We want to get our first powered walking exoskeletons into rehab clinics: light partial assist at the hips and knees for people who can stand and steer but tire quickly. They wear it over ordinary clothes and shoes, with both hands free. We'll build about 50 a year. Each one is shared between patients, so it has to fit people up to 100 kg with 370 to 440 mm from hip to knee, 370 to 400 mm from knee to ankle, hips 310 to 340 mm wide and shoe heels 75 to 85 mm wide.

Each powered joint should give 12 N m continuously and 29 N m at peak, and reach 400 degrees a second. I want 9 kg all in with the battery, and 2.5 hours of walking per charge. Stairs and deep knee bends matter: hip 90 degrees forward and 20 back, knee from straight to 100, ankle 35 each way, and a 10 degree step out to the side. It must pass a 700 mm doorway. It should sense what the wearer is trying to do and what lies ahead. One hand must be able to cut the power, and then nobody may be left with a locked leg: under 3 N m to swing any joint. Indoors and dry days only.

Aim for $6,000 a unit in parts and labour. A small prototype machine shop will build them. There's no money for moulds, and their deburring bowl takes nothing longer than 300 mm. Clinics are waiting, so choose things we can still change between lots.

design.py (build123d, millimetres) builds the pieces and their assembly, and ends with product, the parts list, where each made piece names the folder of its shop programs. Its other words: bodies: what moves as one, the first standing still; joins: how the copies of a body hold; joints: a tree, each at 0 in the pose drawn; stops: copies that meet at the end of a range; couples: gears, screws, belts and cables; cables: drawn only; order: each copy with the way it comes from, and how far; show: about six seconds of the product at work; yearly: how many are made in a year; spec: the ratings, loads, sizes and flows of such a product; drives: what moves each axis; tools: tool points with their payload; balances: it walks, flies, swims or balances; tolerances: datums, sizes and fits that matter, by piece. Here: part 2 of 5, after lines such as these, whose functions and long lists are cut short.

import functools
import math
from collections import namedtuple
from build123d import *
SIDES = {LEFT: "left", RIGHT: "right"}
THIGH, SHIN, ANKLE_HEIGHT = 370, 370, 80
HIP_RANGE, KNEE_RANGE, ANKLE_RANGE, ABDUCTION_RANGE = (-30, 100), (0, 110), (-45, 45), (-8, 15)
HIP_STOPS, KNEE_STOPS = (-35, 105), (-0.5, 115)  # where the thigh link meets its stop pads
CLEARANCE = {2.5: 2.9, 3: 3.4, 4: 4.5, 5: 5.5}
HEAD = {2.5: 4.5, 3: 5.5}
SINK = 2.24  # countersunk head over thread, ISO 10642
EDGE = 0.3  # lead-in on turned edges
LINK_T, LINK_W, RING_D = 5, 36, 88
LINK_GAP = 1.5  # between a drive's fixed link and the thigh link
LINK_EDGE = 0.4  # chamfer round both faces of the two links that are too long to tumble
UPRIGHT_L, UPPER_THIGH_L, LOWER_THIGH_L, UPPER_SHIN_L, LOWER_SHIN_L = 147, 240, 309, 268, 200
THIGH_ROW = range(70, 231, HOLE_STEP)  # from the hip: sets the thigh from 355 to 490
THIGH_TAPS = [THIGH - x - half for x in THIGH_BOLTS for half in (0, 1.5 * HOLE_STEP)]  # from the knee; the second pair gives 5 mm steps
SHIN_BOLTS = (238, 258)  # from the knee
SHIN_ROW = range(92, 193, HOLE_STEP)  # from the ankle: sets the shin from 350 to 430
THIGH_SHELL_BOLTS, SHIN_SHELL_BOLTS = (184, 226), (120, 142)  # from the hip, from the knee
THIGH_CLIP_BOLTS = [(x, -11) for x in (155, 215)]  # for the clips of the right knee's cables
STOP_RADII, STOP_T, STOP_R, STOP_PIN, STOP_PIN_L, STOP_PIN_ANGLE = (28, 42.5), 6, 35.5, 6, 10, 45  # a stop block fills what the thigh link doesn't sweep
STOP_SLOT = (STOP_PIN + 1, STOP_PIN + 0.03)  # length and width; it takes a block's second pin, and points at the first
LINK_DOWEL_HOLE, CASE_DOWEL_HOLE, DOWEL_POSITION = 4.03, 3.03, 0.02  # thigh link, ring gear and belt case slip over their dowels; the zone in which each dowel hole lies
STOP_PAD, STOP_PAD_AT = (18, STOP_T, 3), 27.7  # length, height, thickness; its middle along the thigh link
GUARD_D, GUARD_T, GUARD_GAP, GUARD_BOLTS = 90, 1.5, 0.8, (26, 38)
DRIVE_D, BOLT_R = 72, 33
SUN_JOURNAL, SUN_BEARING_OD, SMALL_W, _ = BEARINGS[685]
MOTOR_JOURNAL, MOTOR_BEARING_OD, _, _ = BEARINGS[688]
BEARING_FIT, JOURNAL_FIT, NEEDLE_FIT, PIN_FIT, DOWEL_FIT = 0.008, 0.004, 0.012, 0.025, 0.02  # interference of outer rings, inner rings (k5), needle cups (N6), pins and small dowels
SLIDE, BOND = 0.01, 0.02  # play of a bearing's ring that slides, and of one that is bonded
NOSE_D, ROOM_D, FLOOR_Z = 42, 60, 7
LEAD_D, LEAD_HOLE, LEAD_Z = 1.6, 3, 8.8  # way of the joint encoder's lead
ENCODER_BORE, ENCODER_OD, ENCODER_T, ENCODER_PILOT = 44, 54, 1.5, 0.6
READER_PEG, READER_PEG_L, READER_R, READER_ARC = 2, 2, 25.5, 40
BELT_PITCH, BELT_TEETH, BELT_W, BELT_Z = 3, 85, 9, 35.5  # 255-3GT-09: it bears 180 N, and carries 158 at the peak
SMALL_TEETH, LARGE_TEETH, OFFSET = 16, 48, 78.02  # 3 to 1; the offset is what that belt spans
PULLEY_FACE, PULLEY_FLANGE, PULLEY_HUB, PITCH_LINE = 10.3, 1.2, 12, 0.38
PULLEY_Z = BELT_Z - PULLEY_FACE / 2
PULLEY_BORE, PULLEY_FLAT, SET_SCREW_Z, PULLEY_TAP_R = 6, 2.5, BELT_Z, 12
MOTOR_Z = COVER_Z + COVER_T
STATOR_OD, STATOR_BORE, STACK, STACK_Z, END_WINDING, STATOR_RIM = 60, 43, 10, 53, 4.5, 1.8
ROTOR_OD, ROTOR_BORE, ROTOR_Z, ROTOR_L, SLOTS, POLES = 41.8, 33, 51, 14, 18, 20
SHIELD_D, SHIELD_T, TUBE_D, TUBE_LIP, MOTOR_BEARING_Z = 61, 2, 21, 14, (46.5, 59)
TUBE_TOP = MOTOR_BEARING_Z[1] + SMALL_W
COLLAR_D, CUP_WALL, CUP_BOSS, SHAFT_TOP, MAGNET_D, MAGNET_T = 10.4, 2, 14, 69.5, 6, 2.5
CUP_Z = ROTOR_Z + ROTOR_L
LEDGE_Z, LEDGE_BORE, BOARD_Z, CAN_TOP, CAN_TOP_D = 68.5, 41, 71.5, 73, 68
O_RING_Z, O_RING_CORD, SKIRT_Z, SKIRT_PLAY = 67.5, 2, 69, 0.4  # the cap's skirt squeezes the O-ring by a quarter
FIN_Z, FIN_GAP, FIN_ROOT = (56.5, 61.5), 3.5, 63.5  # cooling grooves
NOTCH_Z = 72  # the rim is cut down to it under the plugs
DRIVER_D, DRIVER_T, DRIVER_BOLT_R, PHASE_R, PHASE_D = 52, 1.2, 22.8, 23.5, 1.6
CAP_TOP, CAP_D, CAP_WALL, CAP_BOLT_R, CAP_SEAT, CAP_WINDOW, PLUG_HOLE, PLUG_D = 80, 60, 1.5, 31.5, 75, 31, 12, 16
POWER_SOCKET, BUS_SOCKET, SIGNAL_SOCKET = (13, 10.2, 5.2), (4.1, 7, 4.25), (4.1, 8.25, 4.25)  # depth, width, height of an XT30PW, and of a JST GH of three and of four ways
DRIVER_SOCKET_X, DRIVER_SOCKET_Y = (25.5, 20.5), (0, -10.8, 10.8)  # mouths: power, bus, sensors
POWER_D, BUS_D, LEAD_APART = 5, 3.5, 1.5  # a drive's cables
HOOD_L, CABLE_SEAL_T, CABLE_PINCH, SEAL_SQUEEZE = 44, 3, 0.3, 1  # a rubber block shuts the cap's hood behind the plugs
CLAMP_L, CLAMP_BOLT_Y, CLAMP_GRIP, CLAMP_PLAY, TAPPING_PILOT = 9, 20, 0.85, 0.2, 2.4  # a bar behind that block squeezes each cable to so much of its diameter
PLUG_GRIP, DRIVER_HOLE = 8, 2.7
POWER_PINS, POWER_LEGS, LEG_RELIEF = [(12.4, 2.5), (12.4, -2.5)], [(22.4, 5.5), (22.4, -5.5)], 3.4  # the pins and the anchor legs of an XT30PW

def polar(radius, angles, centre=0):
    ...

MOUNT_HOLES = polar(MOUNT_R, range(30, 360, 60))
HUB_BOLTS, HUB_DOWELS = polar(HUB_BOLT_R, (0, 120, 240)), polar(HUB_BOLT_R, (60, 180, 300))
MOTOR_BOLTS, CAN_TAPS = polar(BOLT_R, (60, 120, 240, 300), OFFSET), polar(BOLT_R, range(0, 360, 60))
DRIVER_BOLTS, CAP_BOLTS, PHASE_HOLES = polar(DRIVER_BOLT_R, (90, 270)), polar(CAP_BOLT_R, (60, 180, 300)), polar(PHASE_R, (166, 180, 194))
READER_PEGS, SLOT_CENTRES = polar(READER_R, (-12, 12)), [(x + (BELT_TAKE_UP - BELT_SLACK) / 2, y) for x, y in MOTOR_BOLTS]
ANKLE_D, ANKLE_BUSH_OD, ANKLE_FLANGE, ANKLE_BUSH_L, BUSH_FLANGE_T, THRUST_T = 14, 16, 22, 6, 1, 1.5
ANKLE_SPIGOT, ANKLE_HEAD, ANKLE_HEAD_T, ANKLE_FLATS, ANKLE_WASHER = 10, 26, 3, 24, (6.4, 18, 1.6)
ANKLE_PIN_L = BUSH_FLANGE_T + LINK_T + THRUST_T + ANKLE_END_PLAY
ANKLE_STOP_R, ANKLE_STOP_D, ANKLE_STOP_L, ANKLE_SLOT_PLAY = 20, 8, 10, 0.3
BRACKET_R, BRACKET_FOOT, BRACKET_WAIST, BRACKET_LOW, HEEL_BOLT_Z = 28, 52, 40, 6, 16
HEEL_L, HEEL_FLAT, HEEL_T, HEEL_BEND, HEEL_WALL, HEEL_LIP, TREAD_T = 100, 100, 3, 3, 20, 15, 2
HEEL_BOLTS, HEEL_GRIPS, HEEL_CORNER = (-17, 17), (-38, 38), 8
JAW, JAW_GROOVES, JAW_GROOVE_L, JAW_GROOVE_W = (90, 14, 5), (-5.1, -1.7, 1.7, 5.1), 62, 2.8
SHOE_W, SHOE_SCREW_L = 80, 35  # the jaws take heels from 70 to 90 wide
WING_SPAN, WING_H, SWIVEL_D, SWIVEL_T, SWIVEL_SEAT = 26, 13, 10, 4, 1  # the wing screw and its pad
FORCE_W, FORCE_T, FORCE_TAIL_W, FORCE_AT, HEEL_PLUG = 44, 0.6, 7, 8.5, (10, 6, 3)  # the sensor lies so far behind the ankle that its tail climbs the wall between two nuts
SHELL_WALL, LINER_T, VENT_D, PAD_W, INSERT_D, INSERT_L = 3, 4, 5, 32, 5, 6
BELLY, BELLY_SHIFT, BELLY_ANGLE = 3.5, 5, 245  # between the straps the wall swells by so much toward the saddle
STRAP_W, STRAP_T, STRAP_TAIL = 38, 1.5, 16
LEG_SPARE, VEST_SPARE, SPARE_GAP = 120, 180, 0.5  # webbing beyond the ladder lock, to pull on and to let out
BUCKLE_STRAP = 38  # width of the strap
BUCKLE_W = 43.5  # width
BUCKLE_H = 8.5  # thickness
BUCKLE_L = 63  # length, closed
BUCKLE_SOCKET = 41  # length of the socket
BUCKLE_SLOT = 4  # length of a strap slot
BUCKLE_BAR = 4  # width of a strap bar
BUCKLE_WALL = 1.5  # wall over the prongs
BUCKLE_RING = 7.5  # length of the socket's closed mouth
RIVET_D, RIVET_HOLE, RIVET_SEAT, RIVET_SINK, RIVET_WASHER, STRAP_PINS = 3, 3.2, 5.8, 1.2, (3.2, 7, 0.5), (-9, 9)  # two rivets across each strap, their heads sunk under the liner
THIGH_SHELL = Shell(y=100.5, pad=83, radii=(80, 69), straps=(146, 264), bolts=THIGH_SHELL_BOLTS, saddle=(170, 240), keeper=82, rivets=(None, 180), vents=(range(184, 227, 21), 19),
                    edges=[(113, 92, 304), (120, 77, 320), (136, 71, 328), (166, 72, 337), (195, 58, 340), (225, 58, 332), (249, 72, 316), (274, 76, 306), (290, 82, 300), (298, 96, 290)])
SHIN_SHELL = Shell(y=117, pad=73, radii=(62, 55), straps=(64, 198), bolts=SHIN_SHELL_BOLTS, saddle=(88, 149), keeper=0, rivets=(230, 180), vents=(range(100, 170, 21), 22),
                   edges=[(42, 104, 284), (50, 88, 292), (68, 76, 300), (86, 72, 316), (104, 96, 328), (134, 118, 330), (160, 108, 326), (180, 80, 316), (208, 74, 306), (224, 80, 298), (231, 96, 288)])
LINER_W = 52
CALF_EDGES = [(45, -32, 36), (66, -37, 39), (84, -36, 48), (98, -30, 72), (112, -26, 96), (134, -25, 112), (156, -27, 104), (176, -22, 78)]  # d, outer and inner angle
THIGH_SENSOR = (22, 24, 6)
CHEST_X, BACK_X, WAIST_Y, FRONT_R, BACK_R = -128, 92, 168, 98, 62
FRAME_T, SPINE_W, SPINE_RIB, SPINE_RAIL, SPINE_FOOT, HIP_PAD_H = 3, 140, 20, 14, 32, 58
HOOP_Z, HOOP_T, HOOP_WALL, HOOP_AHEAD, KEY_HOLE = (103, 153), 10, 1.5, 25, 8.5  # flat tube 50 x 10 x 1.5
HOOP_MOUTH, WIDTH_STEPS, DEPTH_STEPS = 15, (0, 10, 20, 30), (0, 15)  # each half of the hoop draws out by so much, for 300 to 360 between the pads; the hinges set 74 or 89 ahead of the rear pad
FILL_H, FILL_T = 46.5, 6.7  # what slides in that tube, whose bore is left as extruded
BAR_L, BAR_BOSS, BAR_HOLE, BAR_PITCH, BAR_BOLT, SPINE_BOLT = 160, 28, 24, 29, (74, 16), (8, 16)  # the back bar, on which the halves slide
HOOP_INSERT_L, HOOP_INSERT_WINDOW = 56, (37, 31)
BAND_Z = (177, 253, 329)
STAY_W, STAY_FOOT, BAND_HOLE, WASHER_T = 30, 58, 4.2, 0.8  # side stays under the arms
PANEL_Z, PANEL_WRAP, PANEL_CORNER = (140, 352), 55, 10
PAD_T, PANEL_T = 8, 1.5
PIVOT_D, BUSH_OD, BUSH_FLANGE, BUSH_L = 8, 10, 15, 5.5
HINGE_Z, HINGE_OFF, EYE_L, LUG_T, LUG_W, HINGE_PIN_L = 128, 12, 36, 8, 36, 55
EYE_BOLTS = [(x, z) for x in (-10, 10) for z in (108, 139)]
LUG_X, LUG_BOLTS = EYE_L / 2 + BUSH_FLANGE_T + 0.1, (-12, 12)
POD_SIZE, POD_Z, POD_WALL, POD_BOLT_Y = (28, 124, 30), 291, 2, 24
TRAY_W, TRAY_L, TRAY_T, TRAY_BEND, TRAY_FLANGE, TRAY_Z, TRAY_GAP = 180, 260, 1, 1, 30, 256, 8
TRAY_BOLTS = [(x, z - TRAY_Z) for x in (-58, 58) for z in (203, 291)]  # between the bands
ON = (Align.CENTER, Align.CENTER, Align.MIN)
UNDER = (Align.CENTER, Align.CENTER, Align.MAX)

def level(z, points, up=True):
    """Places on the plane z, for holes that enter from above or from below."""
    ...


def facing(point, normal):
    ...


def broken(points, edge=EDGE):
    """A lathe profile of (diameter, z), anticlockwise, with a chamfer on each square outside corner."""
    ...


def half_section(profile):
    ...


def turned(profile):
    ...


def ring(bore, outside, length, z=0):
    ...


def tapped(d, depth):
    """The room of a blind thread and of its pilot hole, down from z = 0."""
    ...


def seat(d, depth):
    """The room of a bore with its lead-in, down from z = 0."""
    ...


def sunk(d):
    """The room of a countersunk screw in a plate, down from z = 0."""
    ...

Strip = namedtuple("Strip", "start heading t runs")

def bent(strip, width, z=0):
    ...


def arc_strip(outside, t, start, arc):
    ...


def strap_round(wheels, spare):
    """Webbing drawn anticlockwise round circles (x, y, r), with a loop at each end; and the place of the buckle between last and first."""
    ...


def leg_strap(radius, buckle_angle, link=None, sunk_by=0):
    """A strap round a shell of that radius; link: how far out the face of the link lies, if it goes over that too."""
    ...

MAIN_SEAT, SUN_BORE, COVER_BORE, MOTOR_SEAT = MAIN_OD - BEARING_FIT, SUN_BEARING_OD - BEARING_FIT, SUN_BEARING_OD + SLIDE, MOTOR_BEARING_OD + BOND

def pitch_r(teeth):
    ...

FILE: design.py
def make_belt():
    large, small = pitch_r(LARGE_TEETH), pitch_r(SMALL_TEETH)
    slant = math.asin((large - small) / OFFSET)
    wrap, run = large * (math.pi / 2 + slant), OFFSET * math.cos(slant)

    def along(s):  # the pitch line, from the far side of the large pulley
        if s < wrap:
            return polar(large, [180 - math.degrees(s / large)])[0]
        if s < wrap + run:
            return large * math.sin(slant) + (s - wrap) * math.cos(slant), large * math.cos(slant) - (s - wrap) * math.sin(slant)
        return polar(small, [90 - math.degrees(slant + (s - wrap - run) / small)], OFFSET)[0]

    def loop(out):
        a, b = [polar(r + out, [90 - math.degrees(slant)], x)[0] for r, x in ((large, 0), (small, OFFSET))]
        with BuildSketch() as face:
            with BuildLine():
                for side in (-1, 1):
                    Line((a[0], side * a[1]), (b[0], side * b[1]))
                ThreePointArc(a, (-large - out, 0), (a[0], -a[1]))
                ThreePointArc(b, (OFFSET + small + out, 0), (b[0], -b[1]))
            make_face()
        return face.sketch

    teeth = []
    for k in range(BELT_TEETH // 2 + 1):
        p, q = Vector(along(k * BELT_PITCH)), Vector(along(k * BELT_PITCH + 0.01))
        tooth = p + (q - p).normalized().rotate(Axis.Z, -90) * 0.62
        teeth += [(tooth.X, side * tooth.Y) for side in (1, -1)[:1 + bool(k)]]
    with BuildPart() as belt:
        with BuildSketch(Plane.XY.offset(BELT_Z)):
            add(loop(0.8))
            add(loop(-PITCH_LINE), mode=Mode.SUBTRACT)
            with Locations(*teeth):
                Circle(0.9)
        extrude(amount=BELT_W / 2, both=True)
    return belt.part


STATOR_SEAT = STATOR_OD + 0.05  # bonded
CAN = broken([(SHIELD_D, MOTOR_Z), (DRIVE_D, MOTOR_Z), (DRIVE_D, O_RING_Z), (CAN_TOP_D, O_RING_Z), (CAN_TOP_D, CAN_TOP), (DRIVER_D + 0.6, CAN_TOP), (DRIVER_D + 0.6, BOARD_Z), (LEDGE_BORE, BOARD_Z),
              (LEDGE_BORE, LEDGE_Z), (STATOR_OD - 2, LEDGE_Z), (STATOR_OD - 2, STACK_Z + STACK), (STATOR_SEAT, STACK_Z + STACK), (STATOR_SEAT, MOTOR_Z + SHIELD_T), (SHIELD_D, MOTOR_Z + SHIELD_T)])
CAN_TAP, CAP_TAP, PHASE_HOLE = 8, 5, 4


def make_motor_housing():
    with BuildPart() as can:
        revolve(half_section(CAN), Axis.Z)
        for z in FIN_Z:
            revolve(half_section(ring(FIN_ROOT, DRIVE_D, FIN_GAP, z)), Axis.Z, mode=Mode.SUBTRACT)
        with Locations((0, 0, NOTCH_Z)):
            Box(DRIVE_D, CAP_WINDOW, CAN_TOP - NOTCH_Z, align=(Align.MIN, Align.CENTER, Align.MIN), mode=Mode.SUBTRACT)  # 0.7 under an XT30 plug of 10.2 x 5.2
        with Locations(*level(MOTOR_Z, CAN_TAPS, up=False)):  # six, so that the sockets can face any way
            add(tapped(3, CAN_TAP), mode=Mode.SUBTRACT)
        with Locations(*level(CAN_TOP, CAP_BOLTS)):
            add(tapped(2.5, CAP_TAP), mode=Mode.SUBTRACT)
        with Locations(*level(BOARD_Z, DRIVER_BOLTS)):
            Hole(1.25, BOARD_Z - LEDGE_Z)
        with Locations(*level(BOARD_Z, PHASE_HOLES)):
            Hole(PHASE_HOLE / 2, BOARD_Z - LEDGE_Z)
        with Locations(*level(BOARD_Z, POWER_LEGS)):
            Hole(LEG_RELIEF / 2, BOARD_Z - LEDGE_Z)
    return can.part


SHIELD = broken([(TUBE_LIP, MOTOR_Z), (SHIELD_D + 0.04, MOTOR_Z), (SHIELD_D + 0.04, MOTOR_Z + SHIELD_T), (TUBE_D, MOTOR_Z + SHIELD_T), (TUBE_D, TUBE_TOP), (MOTOR_SEAT, TUBE_TOP),
                 (MOTOR_SEAT, MOTOR_BEARING_Z[0]), (TUBE_LIP, MOTOR_BEARING_Z[0])])
MOTOR_SPACER = ring(MOTOR_JOURNAL + 0.1, COLLAR_D, MOTOR_BEARING_Z[1] - MOTOR_BEARING_Z[0] - SMALL_W)  # between the inner rings
CUP_SEAT, MOTOR_SEAT_D = MOTOR_JOURNAL + 0.045, MOTOR_JOURNAL + JOURNAL_FIT  # pressed
MOTOR_SHAFT = broken([(0, PULLEY_Z), (PULLEY_BORE - 0.02, PULLEY_Z), (PULLEY_BORE - 0.02, MOTOR_BEARING_Z[0]), (MOTOR_SEAT_D, MOTOR_BEARING_Z[0]), (MOTOR_SEAT_D, TUBE_TOP), (COLLAR_D, TUBE_TOP),
                      (COLLAR_D, CUP_Z), (CUP_SEAT, CUP_Z), (CUP_SEAT, SHAFT_TOP), (MAGNET_D + 0.05, SHAFT_TOP), (MAGNET_D + 0.05, SHAFT_TOP - MAGNET_T), (0, SHAFT_TOP - MAGNET_T)], 0.2)
CUP_OD = ROTOR_BORE - 0.04  # bonded
CUP = broken([(ROTOR_BORE - 2 * CUP_WALL, ROTOR_Z), (CUP_OD, ROTOR_Z), (CUP_OD, CUP_Z), (ROTOR_BORE + 3, CUP_Z), (ROTOR_BORE + 3, CUP_Z + CUP_WALL), (CUP_BOSS, CUP_Z + CUP_WALL),
              (CUP_BOSS, SHAFT_TOP), (MOTOR_JOURNAL, SHAFT_TOP), (MOTOR_JOURNAL, CUP_Z), (ROTOR_BORE - 2 * CUP_WALL, CUP_Z)])
MOTOR_FLAT_L = MOTOR_BEARING_Z[0] - PULLEY_Z


def make_end_shield():
    return turned(SHIELD)


def make_motor_spacer():
    return turned(MOTOR_SPACER)


def make_rotor_cup():
    return turned(CUP)


def make_motor_shaft():
    with BuildPart() as shaft:
        revolve(half_section(MOTOR_SHAFT), Axis.Z)
        with Locations((PULLEY_FLAT, 0, PULLEY_Z)):
            Box(PULLEY_BORE, PULLEY_BORE, MOTOR_FLAT_L, align=(Align.MIN, Align.CENTER, Align.MIN), mode=Mode.SUBTRACT)  # drives the small pulley
    return shaft.part


def make_stator():
    with BuildPart() as stator:
        revolve(half_section(ring(STATOR_BORE, STATOR_OD, STACK, STACK_Z)), Axis.Z)
        with Locations((0, 0, STACK_Z)):
            with PolarLocations(STATOR_BORE / 2, SLOTS):
                Box(2.4, 1.2, STACK, align=ON, mode=Mode.SUBTRACT)
    return stator.part


def make_windings():
    with BuildPart() as windings:
        for z in (STACK_Z - END_WINDING, STACK_Z + STACK):
            revolve(half_section(broken(ring(STATOR_BORE + 2.6, STATOR_OD - 2 * STATOR_RIM, END_WINDING, z), 0.6)), Axis.Z)
        with Locations(*level(STACK_Z + STACK + 1, PHASE_HOLES)):
            Cylinder(PHASE_D / 2, BOARD_Z + DRIVER_T + 0.5 - STACK_Z - STACK - 1, align=ON)  # the three phase leads
    return windings.part


def make_rotor():
    with BuildPart() as rotor:
        revolve(half_section(ring(ROTOR_BORE, ROTOR_OD, ROTOR_L, ROTOR_Z)), Axis.Z)
        with Locations((0, 0, ROTOR_Z)):
            with PolarLocations(ROTOR_OD / 2, POLES):
                Box(4.8, 0.5, ROTOR_L, align=ON, mode=Mode.SUBTRACT)
    return rotor.part


def make_encoder_reader():
    with BuildPart() as reader:
        revolve(Rot(0, 0, -READER_ARC / 2) * half_section(ring(ENCODER_BORE, ROOM_D - 2, 2.5, FLOOR_Z)), Axis.Z, READER_ARC)
        with Locations(*level(FLOOR_Z, READER_PEGS)):
            Cylinder(READER_PEG / 2 - BOND, READER_PEG_L, align=UNDER)
    return reader.part


def make_driver_board():
    with BuildPart() as board:
        Cylinder(DRIVER_D / 2, DRIVER_T, align=ON)
        with Locations(*DRIVER_BOLTS):
            Hole(DRIVER_HOLE / 2)
        with Locations(*PHASE_HOLES):
            Hole(PHASE_D / 2 + 0.1)
    return board.part


def plug_z(port):
    return BOARD_Z + DRIVER_T + (POWER_SOCKET, BUS_SOCKET, SIGNAL_SOCKET)[port][2] / 2


MOUTH_Z = (SKIRT_Z + CAP_WALL, CAP_TOP - CAP_WALL)
CLAMP_Z, CLAMP_END, CLAMP_BOLTS = plug_z(1), HOOD_L + CLAMP_L, [(HOOD_L + CLAMP_L / 2, side * CLAMP_BOLT_Y) for side in SIDES]
DRIVE_CABLES = [(DRIVER_SOCKET_Y[port] + across, plug_z(port), d) for port, across, d in ((0, 0, POWER_D), (1, 0, BUS_D), (2, -LEAD_APART, LEAD_D), (2, LEAD_APART, LEAD_D))]


def clamp_outline(inset=0):
    with BuildSketch() as outline:
        with Locations((CLAMP_BOLTS[0][0], 0)):
            SlotCenterToCenter(2 * CLAMP_BOLT_Y, CLAMP_L - 2 * inset, rotation=90)
    return outline.sketch


def clamp_grooves():
    with BuildPart() as grooves:
        with BuildSketch(Plane.YZ.offset(HOOD_L)):
            for y, z, d in DRIVE_CABLES:
                with Locations((y, z)):
                    Circle(CLAMP_GRIP * d / 2)
        extrude(amount=CLAMP_L)
    return grooves.part


def make_driver_cap():
    with BuildPart() as cap:
        revolve(half_section([(0, SKIRT_Z), (DRIVE_D, SKIRT_Z), (DRIVE_D, CAN_TOP), (CAP_D + 2, CAP_TOP), (0, CAP_TOP)]), Axis.Z)
        fillet(cap.edges().group_by(Axis.Z)[-1], 3)
        with Locations((0, 0, SKIRT_Z)):
            Box(HOOD_L, CAP_WINDOW + 2 * CAP_WALL, CAP_TOP - SKIRT_Z, align=(Align.MIN, Align.CENTER, Align.MIN))
            Cylinder((CAN_TOP_D + SKIRT_PLAY) / 2, CAN_TOP - SKIRT_Z, align=ON, mode=Mode.SUBTRACT)
            Cylinder(DRIVER_D / 2 + 0.3, MOUTH_Z[1] - SKIRT_Z, align=ON, mode=Mode.SUBTRACT)
        extrude(Pos(0, 0, SKIRT_Z) * clamp_outline(), amount=CLAMP_Z - SKIRT_Z)  # bed of the cables' clamp
        add(clamp_grooves(), mode=Mode.SUBTRACT)
        with Locations(*CLAMP_BOLTS):
            Hole(TAPPING_PILOT / 2, CAP_TOP)
        with Locations((HOOD_L, 0, MOUTH_Z[1])):
            Box(HOOD_L, CAP_WINDOW, MOUTH_Z[1] - BOARD_Z, align=(Align.MAX, Align.CENTER, Align.MAX), mode=Mode.SUBTRACT)  # room for the plugs
        with Locations((HOOD_L, 0, CAP_TOP)):
            Box(CABLE_SEAL_T, CAP_WINDOW, CAP_TOP - MOUTH_Z[0], align=(Align.MAX, Align.CENTER, Align.MAX), mode=Mode.SUBTRACT)  # the seal drops in here, and the clamp shuts it in
        Hole(PLUG_HOLE / 2, CAP_TOP)
        with Locations(*level(CAP_SEAT, CAP_BOLTS)):
            Hole(CLEARANCE[2.5] / 2, CAP_TOP)
            Cylinder(HEAD[2.5] / 2 + 0.4, CAP_TOP, align=ON, mode=Mode.SUBTRACT)
    return cap.part


def make_cable_clamp():
    """Screwed down on its bed, it holds the power cable against some 100 N and the bus cable against 70; its tongue presses the seal."""
    with BuildPart() as clamp:
        extrude(Pos(0, 0, CLAMP_Z) * clamp_outline(CLAMP_PLAY), amount=MOUTH_Z[1] - CLAMP_Z)
        with Locations((CLAMP_END - CLAMP_PLAY, 0, CAP_TOP)):
            Box(CLAMP_L + CABLE_SEAL_T - 2 * CLAMP_PLAY, CAP_WINDOW - 2 * CLAMP_PLAY, CAP_WALL, align=(Align.MAX, Align.CENTER, Align.MAX))
        add(clamp_grooves(), mode=Mode.SUBTRACT)
        with Locations(*CLAMP_BOLTS):
            Hole(CLEARANCE[3] / 2, CAP_TOP)
    return clamp.part


def make_cable_seal():
    """x across the hood, y as the drive's z."""
    with BuildPart() as seal:
        with BuildSketch():
            with Locations((0, sum(MOUTH_Z) / 2)):
                Rectangle(CAP_WINDOW + SEAL_SQUEEZE, MOUTH_Z[1] - MOUTH_Z[0] + SEAL_SQUEEZE)
            for y, z, d in DRIVE_CABLES:  # each is slit to the edge with a knife
                with Locations((y, z)):
                    Circle((d - CABLE_PINCH) / 2, mode=Mode.SUBTRACT)
        extrude(amount=CABLE_SEAL_T)
    return seal.part


CAP_PLUG = [(0, -CAP_WALL), (PLUG_HOLE - 0.7, -CAP_WALL), (PLUG_HOLE - 0.1, EDGE - CAP_WALL), (PLUG_HOLE - 0.1, 0), (PLUG_D, 0), (PLUG_D, 0.5), (PLUG_D - 3, 1.2), (0, 1.2)]


def make_cap_plug():
    return turned(CAP_PLUG)


# ================================================================ links: the face toward the leg lies on z = 0
def on_line(places):
    return [(x, 0) for x in places]


def stop_holes(*middles):
    """The pins and the screws of stop blocks that lie toward these angles."""
    return polar(STOP_R, [a + side * STOP_PIN_ANGLE for a in middles for side in SIDES]), polar(STOP_R, middles)


BLOCK_PINS, BLOCK_BOLTS = stop_holes(0)
UPRIGHT_STOPS, SHIN_STOPS = [stop_holes(*[side * sum(stops) / 2 for side in SIDES]) for stops in (HIP_STOPS, KNEE_STOPS)]  # for the left and for the right leg
UPRIGHT_BOLTS = [(z, x) for x, z in EYE_BOLTS]
LOWER_THIGH_BOLTS = on_line(THIGH - d for d in THIGH_SHELL_BOLTS)
THIGH_SENSOR_X = 64


def link_outline(length, head):
    with BuildSketch() as outline:
        Rectangle(length, LINK_W, align=(Align.MIN, Align.CENTER))
        fillet(outline.vertices().group_by(Axis.X)[-1], 5)
        Circle(head / 2)
        if head > LINK_W:
            fillet(outline.vertices().filter_by_position(Axis.X, head / 4, head / 2 - 1), 30)
    return outline.sketch


def rims(link):
    return [edge for face in link.faces().filter_by(Plane.XY) for edge in face.outer_wire().edges()]


def ring_link(length, stops):
    with BuildPart() as link:
        extrude(link_outline(length, RING_D), amount=LINK_T)
        Hole(NOSE_D / 2 + 0.1)
        with Locations(*level(0, MOUNT_HOLES, up=False)):
            add(sunk(4), mode=Mode.SUBTRACT)
        with Locations(*stops[0]):
            Hole((STOP_PIN - PIN_FIT) / 2)
        with Locations(*stops[1]):
            Hole(1.5)
    return link.part


def output_link(length):
    with BuildPart() as link:
        extrude(link_outline(length, LINK_W), amount=LINK_T)
        with Locations(*level(0, HUB_BOLTS, up=False)):
            add(sunk(4), mode=Mode.SUBTRACT)
        with Locations(*level(LINK_T, HUB_DOWELS)):
            add(seat(LINK_DOWEL_HOLE, LINK_T), mode=Mode.SUBTRACT)
        with Locations(*on_line(GUARD_BOLTS)):
            Hole(1.5)
    return link.part


def make_hip_upright():
    with BuildPart() as link:
        add(ring_link(UPRIGHT_L, UPRIGHT_STOPS))
        with Locations(*UPRIGHT_BOLTS):
            Hole(CLEARANCE[4] / 2)
    return link.part


def make_upper_thigh_link():
    with BuildPart() as link:
        add(output_link(UPPER_THIGH_L))
        with Locations(*on_line(THIGH_ROW)):
            Hole(CLEARANCE[5] / 2)
        with Locations(*THIGH_CLIP_BOLTS):
            Hole(2)
    return link.part


def make_lower_thigh_link():
    with BuildPart() as link:
        add(output_link(LOWER_THIGH_L))
        with Locations(*on_line(THIGH_TAPS)):
            Hole(2.5)
        with Locations(*level(LINK_T, LOWER_THIGH_BOLTS)):
            add(sunk(4), mode=Mode.SUBTRACT)
        chamfer(rims(link), LINK_EDGE)
    return link.part


def make_upper_shin_link():
    with BuildPart() as link:
        add(ring_link(UPPER_SHIN_L, SHIN_STOPS))
        with Locations(*on_line(SHIN_BOLTS)):
            Hole(CLEARANCE[5] / 2)
        with Locations(*level(LINK_T, on_line(SHIN_SHELL_BOLTS))):
            add(sunk(4), mode=Mode.SUBTRACT)
        chamfer(rims(link), LINK_EDGE)
    return link.part


def make_lower_shin_link():
    with BuildPart() as link:
        extrude(link_outline(LOWER_SHIN_L, LINK_W), amount=LINK_T)
        with Locations(*on_line(SHIN_ROW)):
            Hole(2.5)
        with Locations((ANKLE_STOP_R, 0)):
            Hole((ANKLE_STOP_D - PIN_FIT) / 2)
        Hole(ANKLE_SPIGOT / 2)
    return link.part


def stop_faces(stops):
    """Where the two pads lie on a block whose middle is on +x: z points at the thigh link's edge."""
    reach = 180 - (stops[1] - stops[0]) / 2
    return [Rot(0, 0, side * reach) * Pos(STOP_PAD_AT, -side * (LINK_W / 2 + STOP_PAD[2]), STOP_T / 2) * Rot(-side * 90, 0, 0) for side in SIDES]


def stop_slot():
    with BuildSketch() as slot:
        with Locations(BLOCK_PINS[1]):
            SlotOverall(*STOP_SLOT, rotation=90)
    return slot.sketch


def stop_block(stops):
    """The peak torque presses a pad with 1 kN, 13 MPa: it gives a fifth, or one degree."""
    reach = 180 - (stops[1] - stops[0]) / 2
    with BuildPart() as block:
        with BuildSketch():
            Circle(STOP_RADII[1])
            Circle(STOP_RADII[0], mode=Mode.SUBTRACT)
            with Locations(*[Rot(0, 0, a) for a in (reach, 180, -reach)]):  # the thigh link's sweep
                Rectangle(RING_D, LINK_W + 2 * STOP_PAD[2], align=(Align.MIN, Align.CENTER), mode=Mode.SUBTRACT)
            Polygon((0, 0), *polar(RING_D, (reach, 180, -reach)), align=None, mode=Mode.SUBTRACT)
        extrude(amount=STOP_T)
        with Locations(BLOCK_PINS[0]):
            Hole(STOP_SLOT[1] / 2)
        extrude(stop_slot(), amount=STOP_T, mode=Mode.SUBTRACT)
        with Locations(*level(STOP_T, BLOCK_BOLTS)):
            CounterSinkHole(CLEARANCE[3] / 2, SINK * 1.5, counter_sink_angle=90)
    return block.part


def make_hip_stop():
    return stop_block(HIP_STOPS)


def make_knee_stop():
    return stop_block(KNEE_STOPS)


def make_stop_pad():
    with BuildPart() as pad:
        Box(*STOP_PAD, align=ON)
    return pad.part


def make_stop_guard():
    """A cup that turns with the thigh link and shuts the stops in; the link lies on z = 0."""
    rim = LINK_T + LINK_GAP - GUARD_GAP
    with BuildPart() as guard:
        with Locations((0, 0, -GUARD_T)):
            Cylinder(GUARD_D / 2, GUARD_T + rim, align=ON)
        fillet(guard.edges().group_by(Axis.Z)[0], GUARD_T)
        Cylinder(GUARD_D / 2 - GUARD_T, rim, align=ON, mode=Mode.SUBTRACT)
        Box(GUARD_D, LINK_W + 0.6, rim, align=(Align.MIN, Align.CENTER, Align.MIN), mode=Mode.SUBTRACT)
        with Locations(*on_line(GUARD_BOLTS)):
            Hole(CLEARANCE[3] / 2)
    return guard.part


# ================================================================ ankle and heel
BRACKET_BOLTS, BRACKET_HOLES = [[(HEEL_BOLT_Z - ANKLE_HEIGHT, y) for y in places] for places in (HEEL_BOLTS, (0, *HEEL_BOLTS))]  # the wing screw passes through the middle one


def make_heel_bracket():
    """x points up from the ankle axis."""
    low, knee = BRACKET_LOW - ANKLE_HEIGHT, 2 * HEEL_BOLT_Z - BRACKET_LOW - ANKLE_HEIGHT
    half = [(low, BRACKET_FOOT / 2), (knee, BRACKET_FOOT / 2), (-BRACKET_R - 6, BRACKET_WAIST / 2), (0, BRACKET_WAIST / 2)]
    play = math.degrees(ANKLE_SLOT_PLAY / 2 / ANKLE_STOP_R)
    with BuildPart() as bracket:
        with BuildSketch() as outline:
            Polygon(*[(x, -y) for x, y in half], *half[::-1], align=None)
            Circle(BRACKET_R)
            fillet(outline.vertices().filter_by_position(Axis.X, low, -1), 6)
            SlotArc(Edge.make_circle(ANKLE_STOP_R, start_angle=ANKLE_RANGE[0] + play, end_angle=ANKLE_RANGE[1] - play), ANKLE_STOP_D + ANKLE_SLOT_PLAY, mode=Mode.SUBTRACT)  # the ankle's two stops
            with Locations((-BRACKET_R - 6, 0)):
                SlotOverall(26, 14, mode=Mode.SUBTRACT)
        extrude(amount=LINK_T)
        Hole(ANKLE_BUSH_OD / 2)
        with Locations(*BRACKET_HOLES):
            Hole(CLEARANCE[5] / 2)
    return bracket.part


SPIGOT_L = LINK_T - 0.3  # it ends short of the washer, so that the screw draws the pin's shoulder onto the link
ANKLE_PIN = broken([(0, -SPIGOT_L), (ANKLE_SPIGOT - 0.02, -SPIGOT_L), (ANKLE_SPIGOT - 0.02, 0), (ANKLE_D - 0.02, 0), (ANKLE_D - 0.02, ANKLE_PIN_L), (ANKLE_HEAD, ANKLE_PIN_L),
                    (ANKLE_HEAD, ANKLE_PIN_L + ANKLE_HEAD_T), (0, ANKLE_PIN_L + ANKLE_HEAD_T)])


def make_ankle_pin():
    with BuildPart() as pin:
        revolve(half_section(ANKLE_PIN), Axis.Z)
        Hole(3)
        Box(ANKLE_FLATS, ANKLE_HEAD, 2 * (ANKLE_PIN_L + ANKLE_HEAD_T), mode=Mode.INTERSECT)  # spanner flats
    return pin.part


# The heel plate's section: x outward, y up from the floor; z runs along the shoe.
HEEL_SIDE = HEEL_FLAT / 2 + HEEL_BEND + HEEL_T
HEEL = Strip((-HEEL_SIDE, TREAD_T + HEEL_T + HEEL_BEND + HEEL_LIP), -90, HEEL_T, [(HEEL_LIP, 90, HEEL_BEND), (HEEL_FLAT, 90, HEEL_BEND), (HEEL_WALL, 0, 0)])
HEEL_NUTS = [(HEEL_SIDE - HEEL_T, HEEL_BOLT_Z, z) for z in (0, *HEEL_BOLTS)]
LIP_HOLES, WALL_HOLES = [[(side * (HEEL_SIDE - HEEL_T), HEEL_BOLT_Z, z) for z in HEEL_GRIPS] for side in (-1, 1)]
JAW_X = (HEEL_T - HEEL_SIDE, HEEL_T - HEEL_SIDE + 2 * JAW[2] + SHOE_W)  # the backs of the fixed and of the moving jaw
CLINCH_HOLE, SWIVEL_HOLE = 6.4, SWIVEL_D + 0.2  # for an M5 self-clinching nut, and for the wing screw's pad
HEEL_PLUG_Z = TREAD_T + HEEL_T + HEEL_BEND + HEEL_WALL - HEEL_PLUG[0]  # the plug stands on the wall behind the moving jaw, 3 clear of it with the widest heel


def make_heel_plate():
    with BuildPart() as plate:
        add(bent(HEEL, HEEL_L))
        fillet(plate.edges().filter_by(Axis.X).filter_by_position(Axis.Y, HEEL_LIP, 2 * HEEL_WALL).filter_by(lambda e: abs(e.center().Z) > 1), HEEL_CORNER)
        with Locations(*[Location(p, (0, 90, 0)) for p in HEEL_NUTS]):
            Hole(CLINCH_HOLE / 2, HEEL_T)
        with Locations(*[Location(p, (0, 90, 0)) for p in LIP_HOLES + WALL_HOLES]):
            Hole(CLEARANCE[5] / 2, HEEL_T)
    return plate.part


def jaw_outline():
    with BuildSketch() as outline:
        RectangleRounded(*JAW[:2], 3)
    return outline.sketch


def make_heel_jaw():
    """A wing screw, turned from outside with 0.7 N m, presses the moving jaw against the shoe with 600 N, 0.5 MPa; two screws that slide in the wall guide it.
    The ribs sink into the sole; friction alone holds 600 N."""
    with BuildPart() as groove:
        with BuildSketch():
            SlotCenterToCenter(JAW_GROOVE_L, JAW_GROOVE_W)
        extrude(amount=0.05 - JAW_GROOVE_W / 2, taper=45)
    with BuildPart() as jaw:
        extrude(jaw_outline(), amount=JAW[2])
        with Locations(*[(0, y, JAW[2]) for y in JAW_GROOVES]):
            add(groove.part, mode=Mode.SUBTRACT)
        with Locations(*on_line(HEEL_GRIPS)):
            Hole(2.5)
        Hole(SWIVEL_HOLE / 2, SWIVEL_SEAT)
    return jaw.part


def make_tread():
    with BuildPart() as tread:
        with BuildSketch():
            RectangleRounded(HEEL_L - 4, HEEL_FLAT - 2, 6)
        extrude(amount=TREAD_T)
    return tread.part

def make_force_sensor():
    """As the heel plate's section; its tail runs under the moving jaw and up the wall."""
    floor = TREAD_T + HEEL_T
    with BuildPart() as sensor:
        with BuildSketch(Plane.XZ.offset(-floor)):
            RectangleRounded(FORCE_W, FORCE_W, 4)
        extrude(amount=-FORCE_T)
        add(bent(Strip((0, floor), 0, FORCE_T, [(HEEL_FLAT / 2, 90, HEEL_BEND - FORCE_T), (HEEL_PLUG_Z - floor - HEEL_BEND, 0, 0)]), FORCE_TAIL_W))
    return sensor.part


def make_block(size):
    with BuildPart() as block:
        Box(*size, align=ON)
        fillet(block.edges().filter_by(Axis.Z), 1)
    return block.part


# ================================================================ shells, liners and straps: z up the left leg, x behind, -y outside
def between(rows, d):
    """A smooth run through the rows (d, a, b)."""
    k = max(i for i in range(len(rows) - 1) if rows[i][0] <= d)
    step = rows[k + 1][0] - rows[k][0]
    t = (d - rows[k][0]) / step

    def slope(i, c):
        a, b = rows[max(i - 1, 0)], rows[min(i + 1, len(rows) - 1)]
        return (b[c] - a[c]) / (b[0] - a[0]) * step

    return [(1 + 2 * t) * (1 - t) ** 2 * rows[k][c] + t * (1 - t) ** 2 * slope(k, c) + t * t * (3 - 2 * t) * rows[k + 1][c] + t * t * (t - 1) * slope(k + 1, c) for c in (1, 2)]


def limb_section(shell, inset):
    """The limb's half section: straight under the straps, and flowing from one to the other."""
    (upper, lower), top, bottom = [r - inset for r in shell.radii], -shell.edges[0][0], -shell.edges[-1][0]
    start, end = -shell.straps[0] - STRAP_W / 2 - 1, -shell.straps[1] + STRAP_W / 2 + 1
    with BuildSketch(Plane.XZ) as section:
        with BuildLine():
            Polyline((lower, end), (lower, bottom), (0, bottom), (0, top), (upper, top), (upper, start))
            Spline((upper, start), (lower, end), tangents=[(0, -1), (0, -1)], tangent_scalars=[0.7, 0.7])
        make_face()
    return section.sketch


def wedge(rows):
    """The room round the limb's axis that runs anticlockwise from the first angle to the second, at each d."""
    top, bottom, steps = rows[0][0], rows[-1][0], 36
    sections = []
    for k in range(steps + 1):
        start, end = between(rows, top + (bottom - top) * k / steps)
        corners = [(0, 0), *polar(200, [start, (start + end) / 2, end])]
        sections.append(Wire.make_polygon([(x, y, 0.1 - top - (bottom - top + 0.2) * k / steps) for x, y in corners]))
    return Solid.make_loft(sections)


def rivet_places(shell, k):
    """On the shell's face under its strap k, in that strap's frame; z points at the limb."""
    return [Rot(0, 0, shell.rivets[k]) * facing((shell.radii[k], 0, z), (-1, 0, 0)) for z in STRAP_PINS if shell.rivets[k]]


def strap_holes(shell, k):
    return [place * Pos(0, 0, -STRAP_T / 2) for place in rivet_places(shell, k)]


@functools.cache
def leg_shell(shell_name):
    shell = {"thigh": THIGH_SHELL, "shin": SHIN_SHELL}[shell_name]
    rows, step = shell.vents
    middle, span, bare = sum(shell.saddle) / 2, shell.saddle[1] - shell.saddle[0], shell.straps[1] - shell.straps[0] - STRAP_W - 4
    pad_face = Plane((0, -shell.pad, -middle), x_dir=(1, 0, 0), z_dir=(0, -1, 0))
    vents = []
    for k, d in enumerate(rows):
        inner, outer = between(shell.edges, d)
        angles = [180 + step * (i + k % 2 / 2) for i in range(-12, 13)]
        vents += [Rot(0, 0, a) * Pos(shell.radii[1], 0, -d) * Rot(0, 90, 0) for a in angles if inner + 13 < a < outer - 11 and abs(a - 270) > 21]
    with BuildPart() as belly:  # it carries the limb's push round to the saddle: 140 N on the thigh, 220 N on the shin
        revolve(limb_section(shell, BELLY_SHIFT - BELLY), Axis.Z)
        with Locations((0, 0, -sum(shell.straps) / 2)):
            Box(2 * shell.pad, 2 * (shell.pad - BELLY_SHIFT), bare, mode=Mode.INTERSECT)
    with BuildPart() as part:
        revolve(limb_section(shell, 0), Axis.Z)
        with Locations(*polar(BELLY_SHIFT, [BELLY_ANGLE])):
            add(belly.part)
        with BuildSketch(pad_face):  # saddle for the link
            RectangleRounded(PAD_W, span, 6)
        extrude(amount=-shell.pad / 2)
        revolve(limb_section(shell, SHELL_WALL), Axis.Z, mode=Mode.SUBTRACT)
        add(wedge([(d, outer, inner + 360) for d, inner, outer in shell.edges]), mode=Mode.SUBTRACT)
        with Locations(*vents):
            Hole(VENT_D / 2, 22)
        with Locations(*[pad_face.location * Pos(0, middle - d) for d in shell.bolts]):
            Hole(INSERT_D / 2, INSERT_L + 1)
        with Locations(*[Pos(0, 0, -d) * place * Pos(0, 0, SHELL_WALL) for k, d in enumerate(shell.straps) for place in rivet_places(shell, k)]):
            CounterBoreHole(RIVET_HOLE / 2, RIVET_SEAT / 2, RIVET_SINK, SHELL_WALL + 1)
        if shell.keeper:  # a bridge over the upper strap and its free end
            with BuildSketch(Plane.XZ.rotated((0, 0, shell.keeper))):
                with Locations((shell.radii[0] + 2.25, -shell.straps[0])):
                    RectangleRounded(7.5, STRAP_W + 11, 1.2)
                with Locations((shell.radii[0] + 2, -shell.straps[0])):
                    Rectangle(4, STRAP_W + 2, mode=Mode.SUBTRACT)
            revolve(axis=Axis.Z, revolution_arc=6)
    return part.part


def other_hand(part):
    with BuildPart() as mirrored:
        add(mirror(part, Plane.XZ, mode=Mode.PRIVATE))
    return mirrored.part


def make_left_thigh_shell():
    return leg_shell("thigh")


def make_right_thigh_shell():
    return other_hand(leg_shell("thigh"))


def make_left_shin_shell():
    return leg_shell("shin")


def make_right_shin_shell():
    return other_hand(leg_shell("shin"))


UPPER_THIGH_STRAP = leg_strap(THIGH_SHELL.radii[0], 12)
LOWER_THIGH_STRAP = leg_strap(THIGH_SHELL.radii[1], 10, THIGH_SHELL.pad + LINK_T, sunk_by=6)
UPPER_SHIN_STRAP = leg_strap(SHIN_SHELL.radii[0], 80)
LOWER_SHIN_STRAP = leg_strap(SHIN_SHELL.radii[1], 0, SHIN_SHELL.pad + LINK_T)
UPPER_THIGH_LINER, LOWER_THIGH_LINER, UPPER_SHIN_LINER, LOWER_SHIN_LINER = [arc_strip(r - SHELL_WALL, LINER_T, 86, 212) for r in THIGH_SHELL.radii + SHIN_SHELL.radii]


def pierced_strap(strap, holes, d):
    with BuildPart() as webbing:
        add(bent(strap[0], STRAP_W))
        with Locations(*holes):
            Hole(d / 2, (STRAP_T + SPARE_GAP) / 2)
    return webbing.part


def make_upper_thigh_strap():
    return bent(UPPER_THIGH_STRAP[0], STRAP_W)


def make_lower_thigh_strap():
    return pierced_strap(LOWER_THIGH_STRAP, strap_holes(THIGH_SHELL, 1), RIVET_HOLE)


def make_upper_shin_strap():
    return pierced_strap(UPPER_SHIN_STRAP, strap_holes(SHIN_SHELL, 0), RIVET_HOLE)


def make_lower_shin_strap():
    return pierced_strap(LOWER_SHIN_STRAP, strap_holes(SHIN_SHELL, 1), RIVET_HOLE)


def make_upper_thigh_liner():
    return bent(UPPER_THIGH_LINER, LINER_W)


def make_lower_thigh_liner():
    return bent(LOWER_THIGH_LINER, LINER_W)


def make_upper_shin_liner():
    return bent(UPPER_SHIN_LINER, LINER_W)


def make_lower_shin_liner():
    return bent(LOWER_SHIN_LINER, LINER_W)


def make_left_calf_pad():
    """It hangs on the upper strap and lies in the shell's opening, free of both edges: it swings away with the strap."""
    top, bottom, radius = CALF_EDGES[0][0], CALF_EDGES[-1][0], SHIN_SHELL.radii[0]
    with BuildPart() as pad:
        revolve(half_section(ring(2 * (radius - LINER_T), 2 * radius, bottom - top, -bottom)), Axis.Z)
        add(wedge(CALF_EDGES), mode=Mode.INTERSECT)
    return pad.part


def make_right_calf_pad():
    return other_hand(make_left_calf_pad())


BUCKLE_DEEP = BUCKLE_SOCKET - 1.6 * BUCKLE_BAR - BUCKLE_SLOT  # the socket's pocket
PRONG_L, PRONG_Y, PRONG_W = BUCKLE_DEEP - 1, 0.42 * BUCKLE_W - 0.2, 0.09 * BUCKLE_W


def buckle_socket(bays=()):
    with BuildPart() as socket:
        with BuildSketch():
            with Locations((-BUCKLE_SOCKET / 2, 0)):
                RectangleRounded(BUCKLE_SOCKET, BUCKLE_W, 0.1 * BUCKLE_W)
            for side in bays:  # where fingers reach the prongs
                with Locations((-BUCKLE_RING - 0.45 * (BUCKLE_DEEP - BUCKLE_RING), side * BUCKLE_W * 0.62)):
                    Ellipse(0.42 * (BUCKLE_DEEP - BUCKLE_RING), 0.27 * BUCKLE_W, mode=Mode.SUBTRACT)
        extrude(amount=BUCKLE_H)
        with BuildSketch(Plane.XZ):  # side view: thinner towards the strap
            Polygon((0, 0), (0, BUCKLE_H), (-BUCKLE_DEEP * 0.7, BUCKLE_H), (-BUCKLE_SOCKET, 0.72 * BUCKLE_H), (-BUCKLE_SOCKET, 0.28 * BUCKLE_H), (-BUCKLE_DEEP * 0.7, 0), align=None)
        extrude(amount=BUCKLE_W, both=True, mode=Mode.INTERSECT)
        fillet(socket.faces().sort_by(Axis.Z)[-1].edges() + socket.faces().sort_by(Axis.Z)[0].edges(), 0.06 * BUCKLE_H)
        with Locations((-BUCKLE_DEEP / 2, 0, BUCKLE_H / 2)):
            Box(BUCKLE_DEEP, 0.84 * BUCKLE_W, BUCKLE_H - 2 * BUCKLE_WALL, mode=Mode.SUBTRACT)
        with Locations((-BUCKLE_SOCKET + BUCKLE_BAR + BUCKLE_SLOT / 2, 0)):
            Box(BUCKLE_SLOT, BUCKLE_STRAP + 1, 3 * BUCKLE_H, mode=Mode.SUBTRACT)
    return socket.part


def buckle_ladder():
    """The half of a plug that stays outside."""
    base = BUCKLE_L - BUCKLE_SOCKET
    with BuildPart() as ladder:
        with BuildSketch(Plane.XZ):
            Polygon((0.1, 0), (0.1, BUCKLE_H), (0.2 * base, BUCKLE_H), (base, 0.7 * BUCKLE_H), (base, 0.3 * BUCKLE_H), (0.2 * base, 0), align=None)
        extrude(amount=BUCKLE_W / 2, both=True)
        fillet(ladder.edges().group_by(Axis.X)[-1].filter_by(Axis.Z), 0.1 * BUCKLE_W)
        with Locations(*[(base - BUCKLE_BAR - BUCKLE_SLOT / 2 - k * (BUCKLE_BAR + BUCKLE_SLOT), 0) for k in (0, 1)]):
            Box(BUCKLE_SLOT, BUCKLE_STRAP + 1, 3 * BUCKLE_H, mode=Mode.SUBTRACT)
    return ladder.part


def make_buckle_socket():
    window = 0.86 * (BUCKLE_DEEP - BUCKLE_RING)
    with BuildPart() as socket:
        add(buckle_socket(bays=(-1, 1)))
        with Locations((-BUCKLE_RING - window / 2, 0, BUCKLE_H / 2)):  # the windows at the sides
            Box(window, BUCKLE_W + 1, BUCKLE_H - 2 * BUCKLE_WALL, mode=Mode.SUBTRACT)
    return socket.part


def make_buckle_plug():
    tip, arm, thick = PRONG_L, PRONG_Y, PRONG_W
    with BuildPart() as plug:
        with BuildSketch(Plane.XY.offset(BUCKLE_WALL + 0.2)):
            for side in (-1, 1):  # prongs, each with a shoulder behind the socket's mouth
                with BuildLine():
                    Polyline((1, side * (arm - thick)), (1, side * arm), (-BUCKLE_RING - 0.2, side * arm), (-BUCKLE_RING - 0.2, side * BUCKLE_W / 2))
                    Spline((-BUCKLE_RING - 0.2, side * BUCKLE_W / 2), (-0.5 * (BUCKLE_RING + tip), side * 0.47 * BUCKLE_W), (-tip, side * 0.24 * BUCKLE_W))
                    Polyline((-tip, side * 0.24 * BUCKLE_W), (-tip, side * 0.17 * BUCKLE_W), (-0.5 * (BUCKLE_RING + tip), side * (arm - thick)), (1, side * (arm - thick)))
                make_face()
            with Locations((1 - tip * 0.42, 0)):
                Rectangle(tip * 0.84, 0.12 * BUCKLE_W)  # the guide between them
        extrude(amount=BUCKLE_H - 2 * BUCKLE_WALL - 0.4)
        add(buckle_ladder())
    return plug.part


# The vest's buckles lie close above and below the sensor pod, so they open by a button in their face, which one finger reaches from the front.
BUTTON_D, BUTTON_X, TONGUE_T = 19, -18, 2


def make_vest_buckle_socket():
    with BuildPart() as socket:
        add(buckle_socket())
        with Locations((BUTTON_X, 0, BUCKLE_H)):
            Hole(BUTTON_D / 2 + 0.2, BUCKLE_H / 2)
    return socket.part


def make_vest_buckle_plug():
    top = BUCKLE_H - BUCKLE_WALL - 0.2
    with BuildPart() as plug:
        with Locations(*[(1, side * (PRONG_Y - PRONG_W / 2), BUCKLE_H / 2) for side in (-1, 1)]):  # guides
            Box(PRONG_L, PRONG_W, 2 * top - BUCKLE_H, align=(Align.MAX, Align.CENTER, Align.CENTER))
        with Locations((1, 0, top)):  # the sprung tongue
            Box(PRONG_L, BUTTON_D + 2, TONGUE_T, align=(Align.MAX, Align.CENTER, Align.MAX))
        with Locations((BUTTON_X, 0, top)):
            Cylinder(BUTTON_D / 2, BUCKLE_WALL, align=ON)
        with BuildSketch(Plane.XZ):  # the button's nose slopes, so that the socket's mouth presses it down
            Polygon((BUTTON_X - BUTTON_D / 2, top), (BUTTON_X, BUCKLE_H), (BUTTON_X - BUTTON_D / 2, BUCKLE_H), align=None)
        extrude(amount=BUTTON_D / 2, both=True, mode=Mode.SUBTRACT)
        add(buckle_ladder())
    return plug.part


def make_thigh_sensor():
    with BuildPart() as box:
        Box(*THIGH_SENSOR, align=ON)
        fillet(box.edges().filter_by(Axis.Z), 3)
    return box.part


# ================================================================ vest
SIDE_X, FRONT_Y, BACK_Y = (CHEST_X + FRONT_R, BACK_X - BACK_R), WAIST_Y - FRONT_R, WAIST_Y - BACK_R  # where the flats end
SIDE_FLAT = SIDE_X[1] - SIDE_X[0]
SPINE_TOP = BAND_Z[-1] + STRAP_W / 2
HOOP_H, HOOP_X, HOOP_BACK = HOOP_Z[1] - HOOP_Z[0], SIDE_X[0] - HOOP_AHEAD, BACK_X - HOOP_T  # its height, where it ends, and its inner face behind the wearer
VEST_BAND = strap_round([(x, y, r + FRAME_T) for x, y, r in ((SIDE_X[0], -FRONT_Y, FRONT_R), (SIDE_X[1], -BACK_Y, BACK_R), (SIDE_X[1], BACK_Y, BACK_R), (SIDE_X[0], FRONT_Y, FRONT_R))], VEST_SPARE)
LUG_HOLES = [(i * (LUG_X + LUG_T / 2), z) for i in (-1, 1) for z in LUG_BOLTS]  # from the hinge's middle
HINGE_HOLES = [(x - step, HOOP_T - WAIST_Y, z) for step in DEPTH_STEPS for x, z in LUG_HOLES]  # on the inner face of the left half
WIDTH_HOLES = [(HOOP_BACK, step - BAR_BOLT[0], side * BAR_BOLT[1]) for step in WIDTH_STEPS for side in (-1, 1)]
BAR_BOLTS, SPINE_BOLTS = [[(i * x, j * y) for i in (-1, 1) for j in (-1, 1)] for x, y in (BAR_BOLT, SPINE_BOLT)]
BAR_HOLES, BAR_HIGH = on_line(k * BAR_PITCH for k in range(-2, 3)), HOOP_T - HOOP_WALL
STAY_BOLTS, SPINE_HOLES = [[(x, HINGE_Z + z) for x, z in points] for points in (LUG_HOLES, SPINE_BOLTS)]
STAY_HOLES, STAY_L = [(0, band + z) for band in BAND_Z for z in STRAP_PINS], SPINE_TOP - HOOP_Z[1]
SPINE_STUDS = [(x, TRAY_Z + y) for x, y in TRAY_BOLTS]


def band_holes():
    """Each band has holes for every width of the hoop: they lie a step further back at the right stay, and three steps further on at the left one."""
    radius, holes = FRONT_R + FRAME_T + STRAP_T / 2, []
    for step in WIDTH_STEPS:
        flat = min(3 * step, -SIDE_X[0])
        out = Vector(0, -1).rotate(Axis.Z, -math.degrees((3 * step - flat) / radius))
        holes += [facing(Vector(-flat, -FRONT_Y, z) + out * radius, out) for z in STRAP_PINS] + [facing((step, FRONT_Y + radius, z), (0, 1, 0)) for z in STRAP_PINS]
    return holes


def hoop_strip(inset, t, gap):
    """What follows the left half of the hoop, so far in from its outer face, and ends so far from the wearer's middle."""
    return Strip((HOOP_X, inset - WAIST_Y), 0, t, [(SIDE_FLAT + HOOP_AHEAD, 90, BACK_R - inset - t), (BACK_Y - gap, 0, 0)])


def make_waist_frame():
    """One half of the hoop round the small of the back; turned over, it is the other. Opposed hip torques meet in the hoop: 29 N m is 23 MPa in the tube. Nothing is welded to it."""
    with BuildPart() as frame:
        add(bent(hoop_strip(0, HOOP_T, HOOP_MOUTH), HOOP_H))
        add(bent(hoop_strip(HOOP_WALL, HOOP_T - 2 * HOOP_WALL, HOOP_MOUTH), HOOP_H - 2 * HOOP_WALL), mode=Mode.SUBTRACT)
        with Locations(*[facing(p, (0, 1, 0)) for p in HINGE_HOLES]):
            Hole(CLEARANCE[4] / 2, HOOP_T)
        with Locations(*[facing(p, (-1, 0, 0)) for p in WIDTH_HOLES]):
            Hole(CLEARANCE[4] / 2, HOOP_WALL)
    return frame.part


def fill_outline(length):
    with BuildSketch() as outline:
        Rectangle(length, FILL_H)
        chamfer(vertices(), 1.5)  # lead-in
    return outline.sketch


def make_back_bar():
    """It joins the hoop's halves, and stays 35 deep in each at the widest setting; its boss carries the spine."""
    with BuildPart() as bar:
        extrude(fill_outline(BAR_L), amount=FILL_T)
        Box(BAR_BOSS, FILL_H, BAR_HIGH, align=ON)
        with Locations(*BAR_HOLES):
            Hole(BAR_HOLE / 2, BAR_HIGH)
        with Locations(*BAR_BOLTS, *SPINE_BOLTS):
            Hole(2, BAR_HIGH)
    return bar.part


def hoop_insert_window():
    with BuildSketch() as window:
        RectangleRounded(*HOOP_INSERT_WINDOW, 6)
    return window.sketch


def make_hoop_insert():
    """It fills the tube behind a hinge, so that the lugs' screws clamp both walls and the stay's foot into one block."""
    with BuildPart() as insert:
        extrude(fill_outline(HOOP_INSERT_L), amount=FILL_T)
        extrude(hoop_insert_window(), amount=FILL_T, mode=Mode.SUBTRACT)
        with Locations(*LUG_HOLES):
            Hole(CLEARANCE[4] / 2)
    return insert.part


def make_spine():
    """It is screwed to the back bar, and carries the pack."""
    half = [(SPINE_FOOT / 2, HOOP_Z[0] + 2), (SPINE_FOOT / 2, HINGE_Z), (SPINE_W / 2, BAND_Z[0]), (SPINE_W / 2, SPINE_TOP)]
    foot = HOOP_Z[1] + SPINE_RIB / 2
    with BuildPart() as spine:
        with BuildSketch() as outline:
            Polygon(*half, *[(-x, y) for x, y in half[::-1]], align=None)
            fillet(outline.vertices().group_by(Axis.Y)[0], 5)
            fillet(outline.vertices().filter_by_position(Axis.Y, HINGE_Z, SPINE_TOP), 16)
        extrude(amount=FRAME_T)
        with BuildSketch() as window:
            with Locations((0, foot)):
                Rectangle(SPINE_W - 2 * SPINE_RIB, SPINE_TOP - SPINE_RAIL - foot, align=(Align.CENTER, Align.MIN))
            fillet(window.vertices().group_by(Axis.Y)[0], 40)
            fillet(window.vertices().group_by(Axis.Y)[-1], 10)
        extrude(amount=FRAME_T, mode=Mode.SUBTRACT)
        with Locations(*SPINE_STUDS):
            Hole(2)
        with Locations(*level(FRAME_T, SPINE_HOLES)):
            add(sunk(4), mode=Mode.SUBTRACT)
    return spine.part


def make_side_stay():
    """When both hips pull the same way, it passes its drive's torque to the bands: 190 N to the top and the bottom one. Sideways it is a spring.
    Its foot covers the hoop's whole height under the lugs, and is the face on which the hinge's eye stops."""
    half = [(STAY_FOOT / 2, HOOP_Z[0]), (STAY_FOOT / 2, HOOP_Z[1]), (STAY_W / 2, BAND_Z[0] + STRAP_W / 2), (STAY_W / 2, SPINE_TOP)]
    with BuildPart() as stay:
        with BuildSketch() as outline:
            Polygon(*half, *[(-x, y) for x, y in half[::-1]], align=None)
            fillet(outline.vertices().group_by(Axis.Y)[0], 3)
            fillet(outline.vertices().group_by(Axis.Y)[-1], 10)
        extrude(amount=FRAME_T)
        with Locations(*STAY_HOLES):
            Hole(2)
        with Locations(*STAY_BOLTS):
            Hole(CLEARANCE[4] / 2)
    return stay.part


def make_tube_plug():
    with BuildPart() as plug:
        Box(HOOP_H, HOOP_T, 3, align=ON)
        fillet(plug.edges().group_by(Axis.Z)[-1], 2)
        Box(HOOP_H - 2 * HOOP_WALL + 0.2, HOOP_T - 2 * HOOP_WALL + 0.2, 10, align=UNDER)
        Box(HOOP_H - 4 * HOOP_WALL, HOOP_T - 4 * HOOP_WALL, 10, align=UNDER, mode=Mode.SUBTRACT)
    return plug.part


def front_strip(inset, t, wrap):
    """What follows the front of the trunk, from the wearer's right to his left."""
    outside = FRONT_R - inset
    x, y = polar(outside, [180 - wrap], SIDE_X[0])[0]
    return Strip((x, y + FRONT_Y), 270 - wrap, t, [(0, wrap, outside - t), (2 * FRONT_Y, wrap, outside - t)])


FRONT_PANEL, FRONT_PAD = front_strip(-FRAME_T, PANEL_T, PANEL_WRAP), front_strip(PANEL_T - FRAME_T, PAD_T, PANEL_WRAP - 4)
FRONT_PAD_H, POD_SCREW_ROOM = PANEL_Z[1] - PANEL_Z[0] - 12, 8
POD_BOLTS = [(CHEST_X - FRAME_T + PANEL_T, side * POD_BOLT_Y, POD_Z) for side in SIDES]
HIP_PAD = hoop_strip(HOOP_T, PAD_T, 1)
POD_NOTCH = (13, 3.6)  # way of the pod's leads


def make_front_panel():
    with BuildPart() as panel:
        add(bent(FRONT_PANEL, PANEL_Z[1] - PANEL_Z[0], sum(PANEL_Z) / 2))
        fillet([e for e in panel.edges() if abs(e.length - PANEL_T) < 0.01 and abs(e.center().Y) > abs(FRONT_PANEL.start[1]) - PANEL_T], PANEL_CORNER)
        with Locations(*[facing(p, (1, 0, 0)) for p in POD_BOLTS]):
            Hole(CLEARANCE[3] / 2, PANEL_T)
    return panel.part


def make_front_pad():
    with BuildPart() as pad:
        add(bent(FRONT_PAD, FRONT_PAD_H, sum(PANEL_Z) / 2))
        with Locations(*[facing(p, (1, 0, 0)) for p in POD_BOLTS]):
            Hole(POD_SCREW_ROOM / 2, PAD_T)
    return pad.part


PAD_SLOT_L, PAD_SLOTS = WIDTH_STEPS[-1] + KEY_HOLE, [(x, y + WIDTH_STEPS[-1] / 2, z) for x, y, z in WIDTH_HOLES[:2]]


def make_hip_pad():
    with BuildPart() as pad:
        add(bent(HIP_PAD, HIP_PAD_H))
        with Locations(*[facing(p, (0, 1, 0)) for p in HINGE_HOLES]):
            Hole(KEY_HOLE / 2, PAD_T)
        with BuildSketch(Plane.YZ.offset(HOOP_BACK)):
            with Locations(*[point[1:] for point in PAD_SLOTS]):
                SlotOverall(PAD_SLOT_L, KEY_HOLE)
        extrude(amount=-PAD_T, mode=Mode.SUBTRACT)
    return pad.part


def make_back_pad():
    with BuildPart() as pad:
        with BuildSketch():
            RectangleRounded(SPINE_W + 10, STAY_L, 18)
        extrude(amount=PAD_T)
    return pad.part


def make_side_pad():
    with BuildPart() as pad:
        with BuildSketch():
            RectangleRounded(STAY_W + 10, STAY_L, 12)
        extrude(amount=PAD_T)
    return pad.part


def make_vest_band():
    return pierced_strap(VEST_BAND, band_holes(), BAND_HOLE)


# The abduction hinge: x outward from its axis, y up, z along the pin.
def eye_outline():
    def stop(angle, *heights):  # a flat that meets the stay's foot at that angle
        return [((y * math.sin(math.radians(angle)) - HINGE_OFF) / math.cos(math.radians(angle)), y) for y in heights]

    low, high = EYE_BOLTS[0][1] - HINGE_Z - 6, EYE_BOLTS[1][1] - HINGE_Z + 6
    with BuildSketch() as outline:
        Polygon((0, low), (HINGE_OFF, low), (HINGE_OFF, high), *stop(ABDUCTION_RANGE[1], high, 8), *stop(ABDUCTION_RANGE[0], -10, -22), align=None)
    return outline.sketch


EYE_HOLES = [(HINGE_OFF, z - HINGE_Z, x) for x, z in EYE_BOLTS]
LUG_BORE = PIVOT_D - PIN_FIT
EYE_TAP, LUG_TAP, LUG_TAPS = 8.2, 8.2, [(-HINGE_OFF, y, 0) for y in LUG_BOLTS]
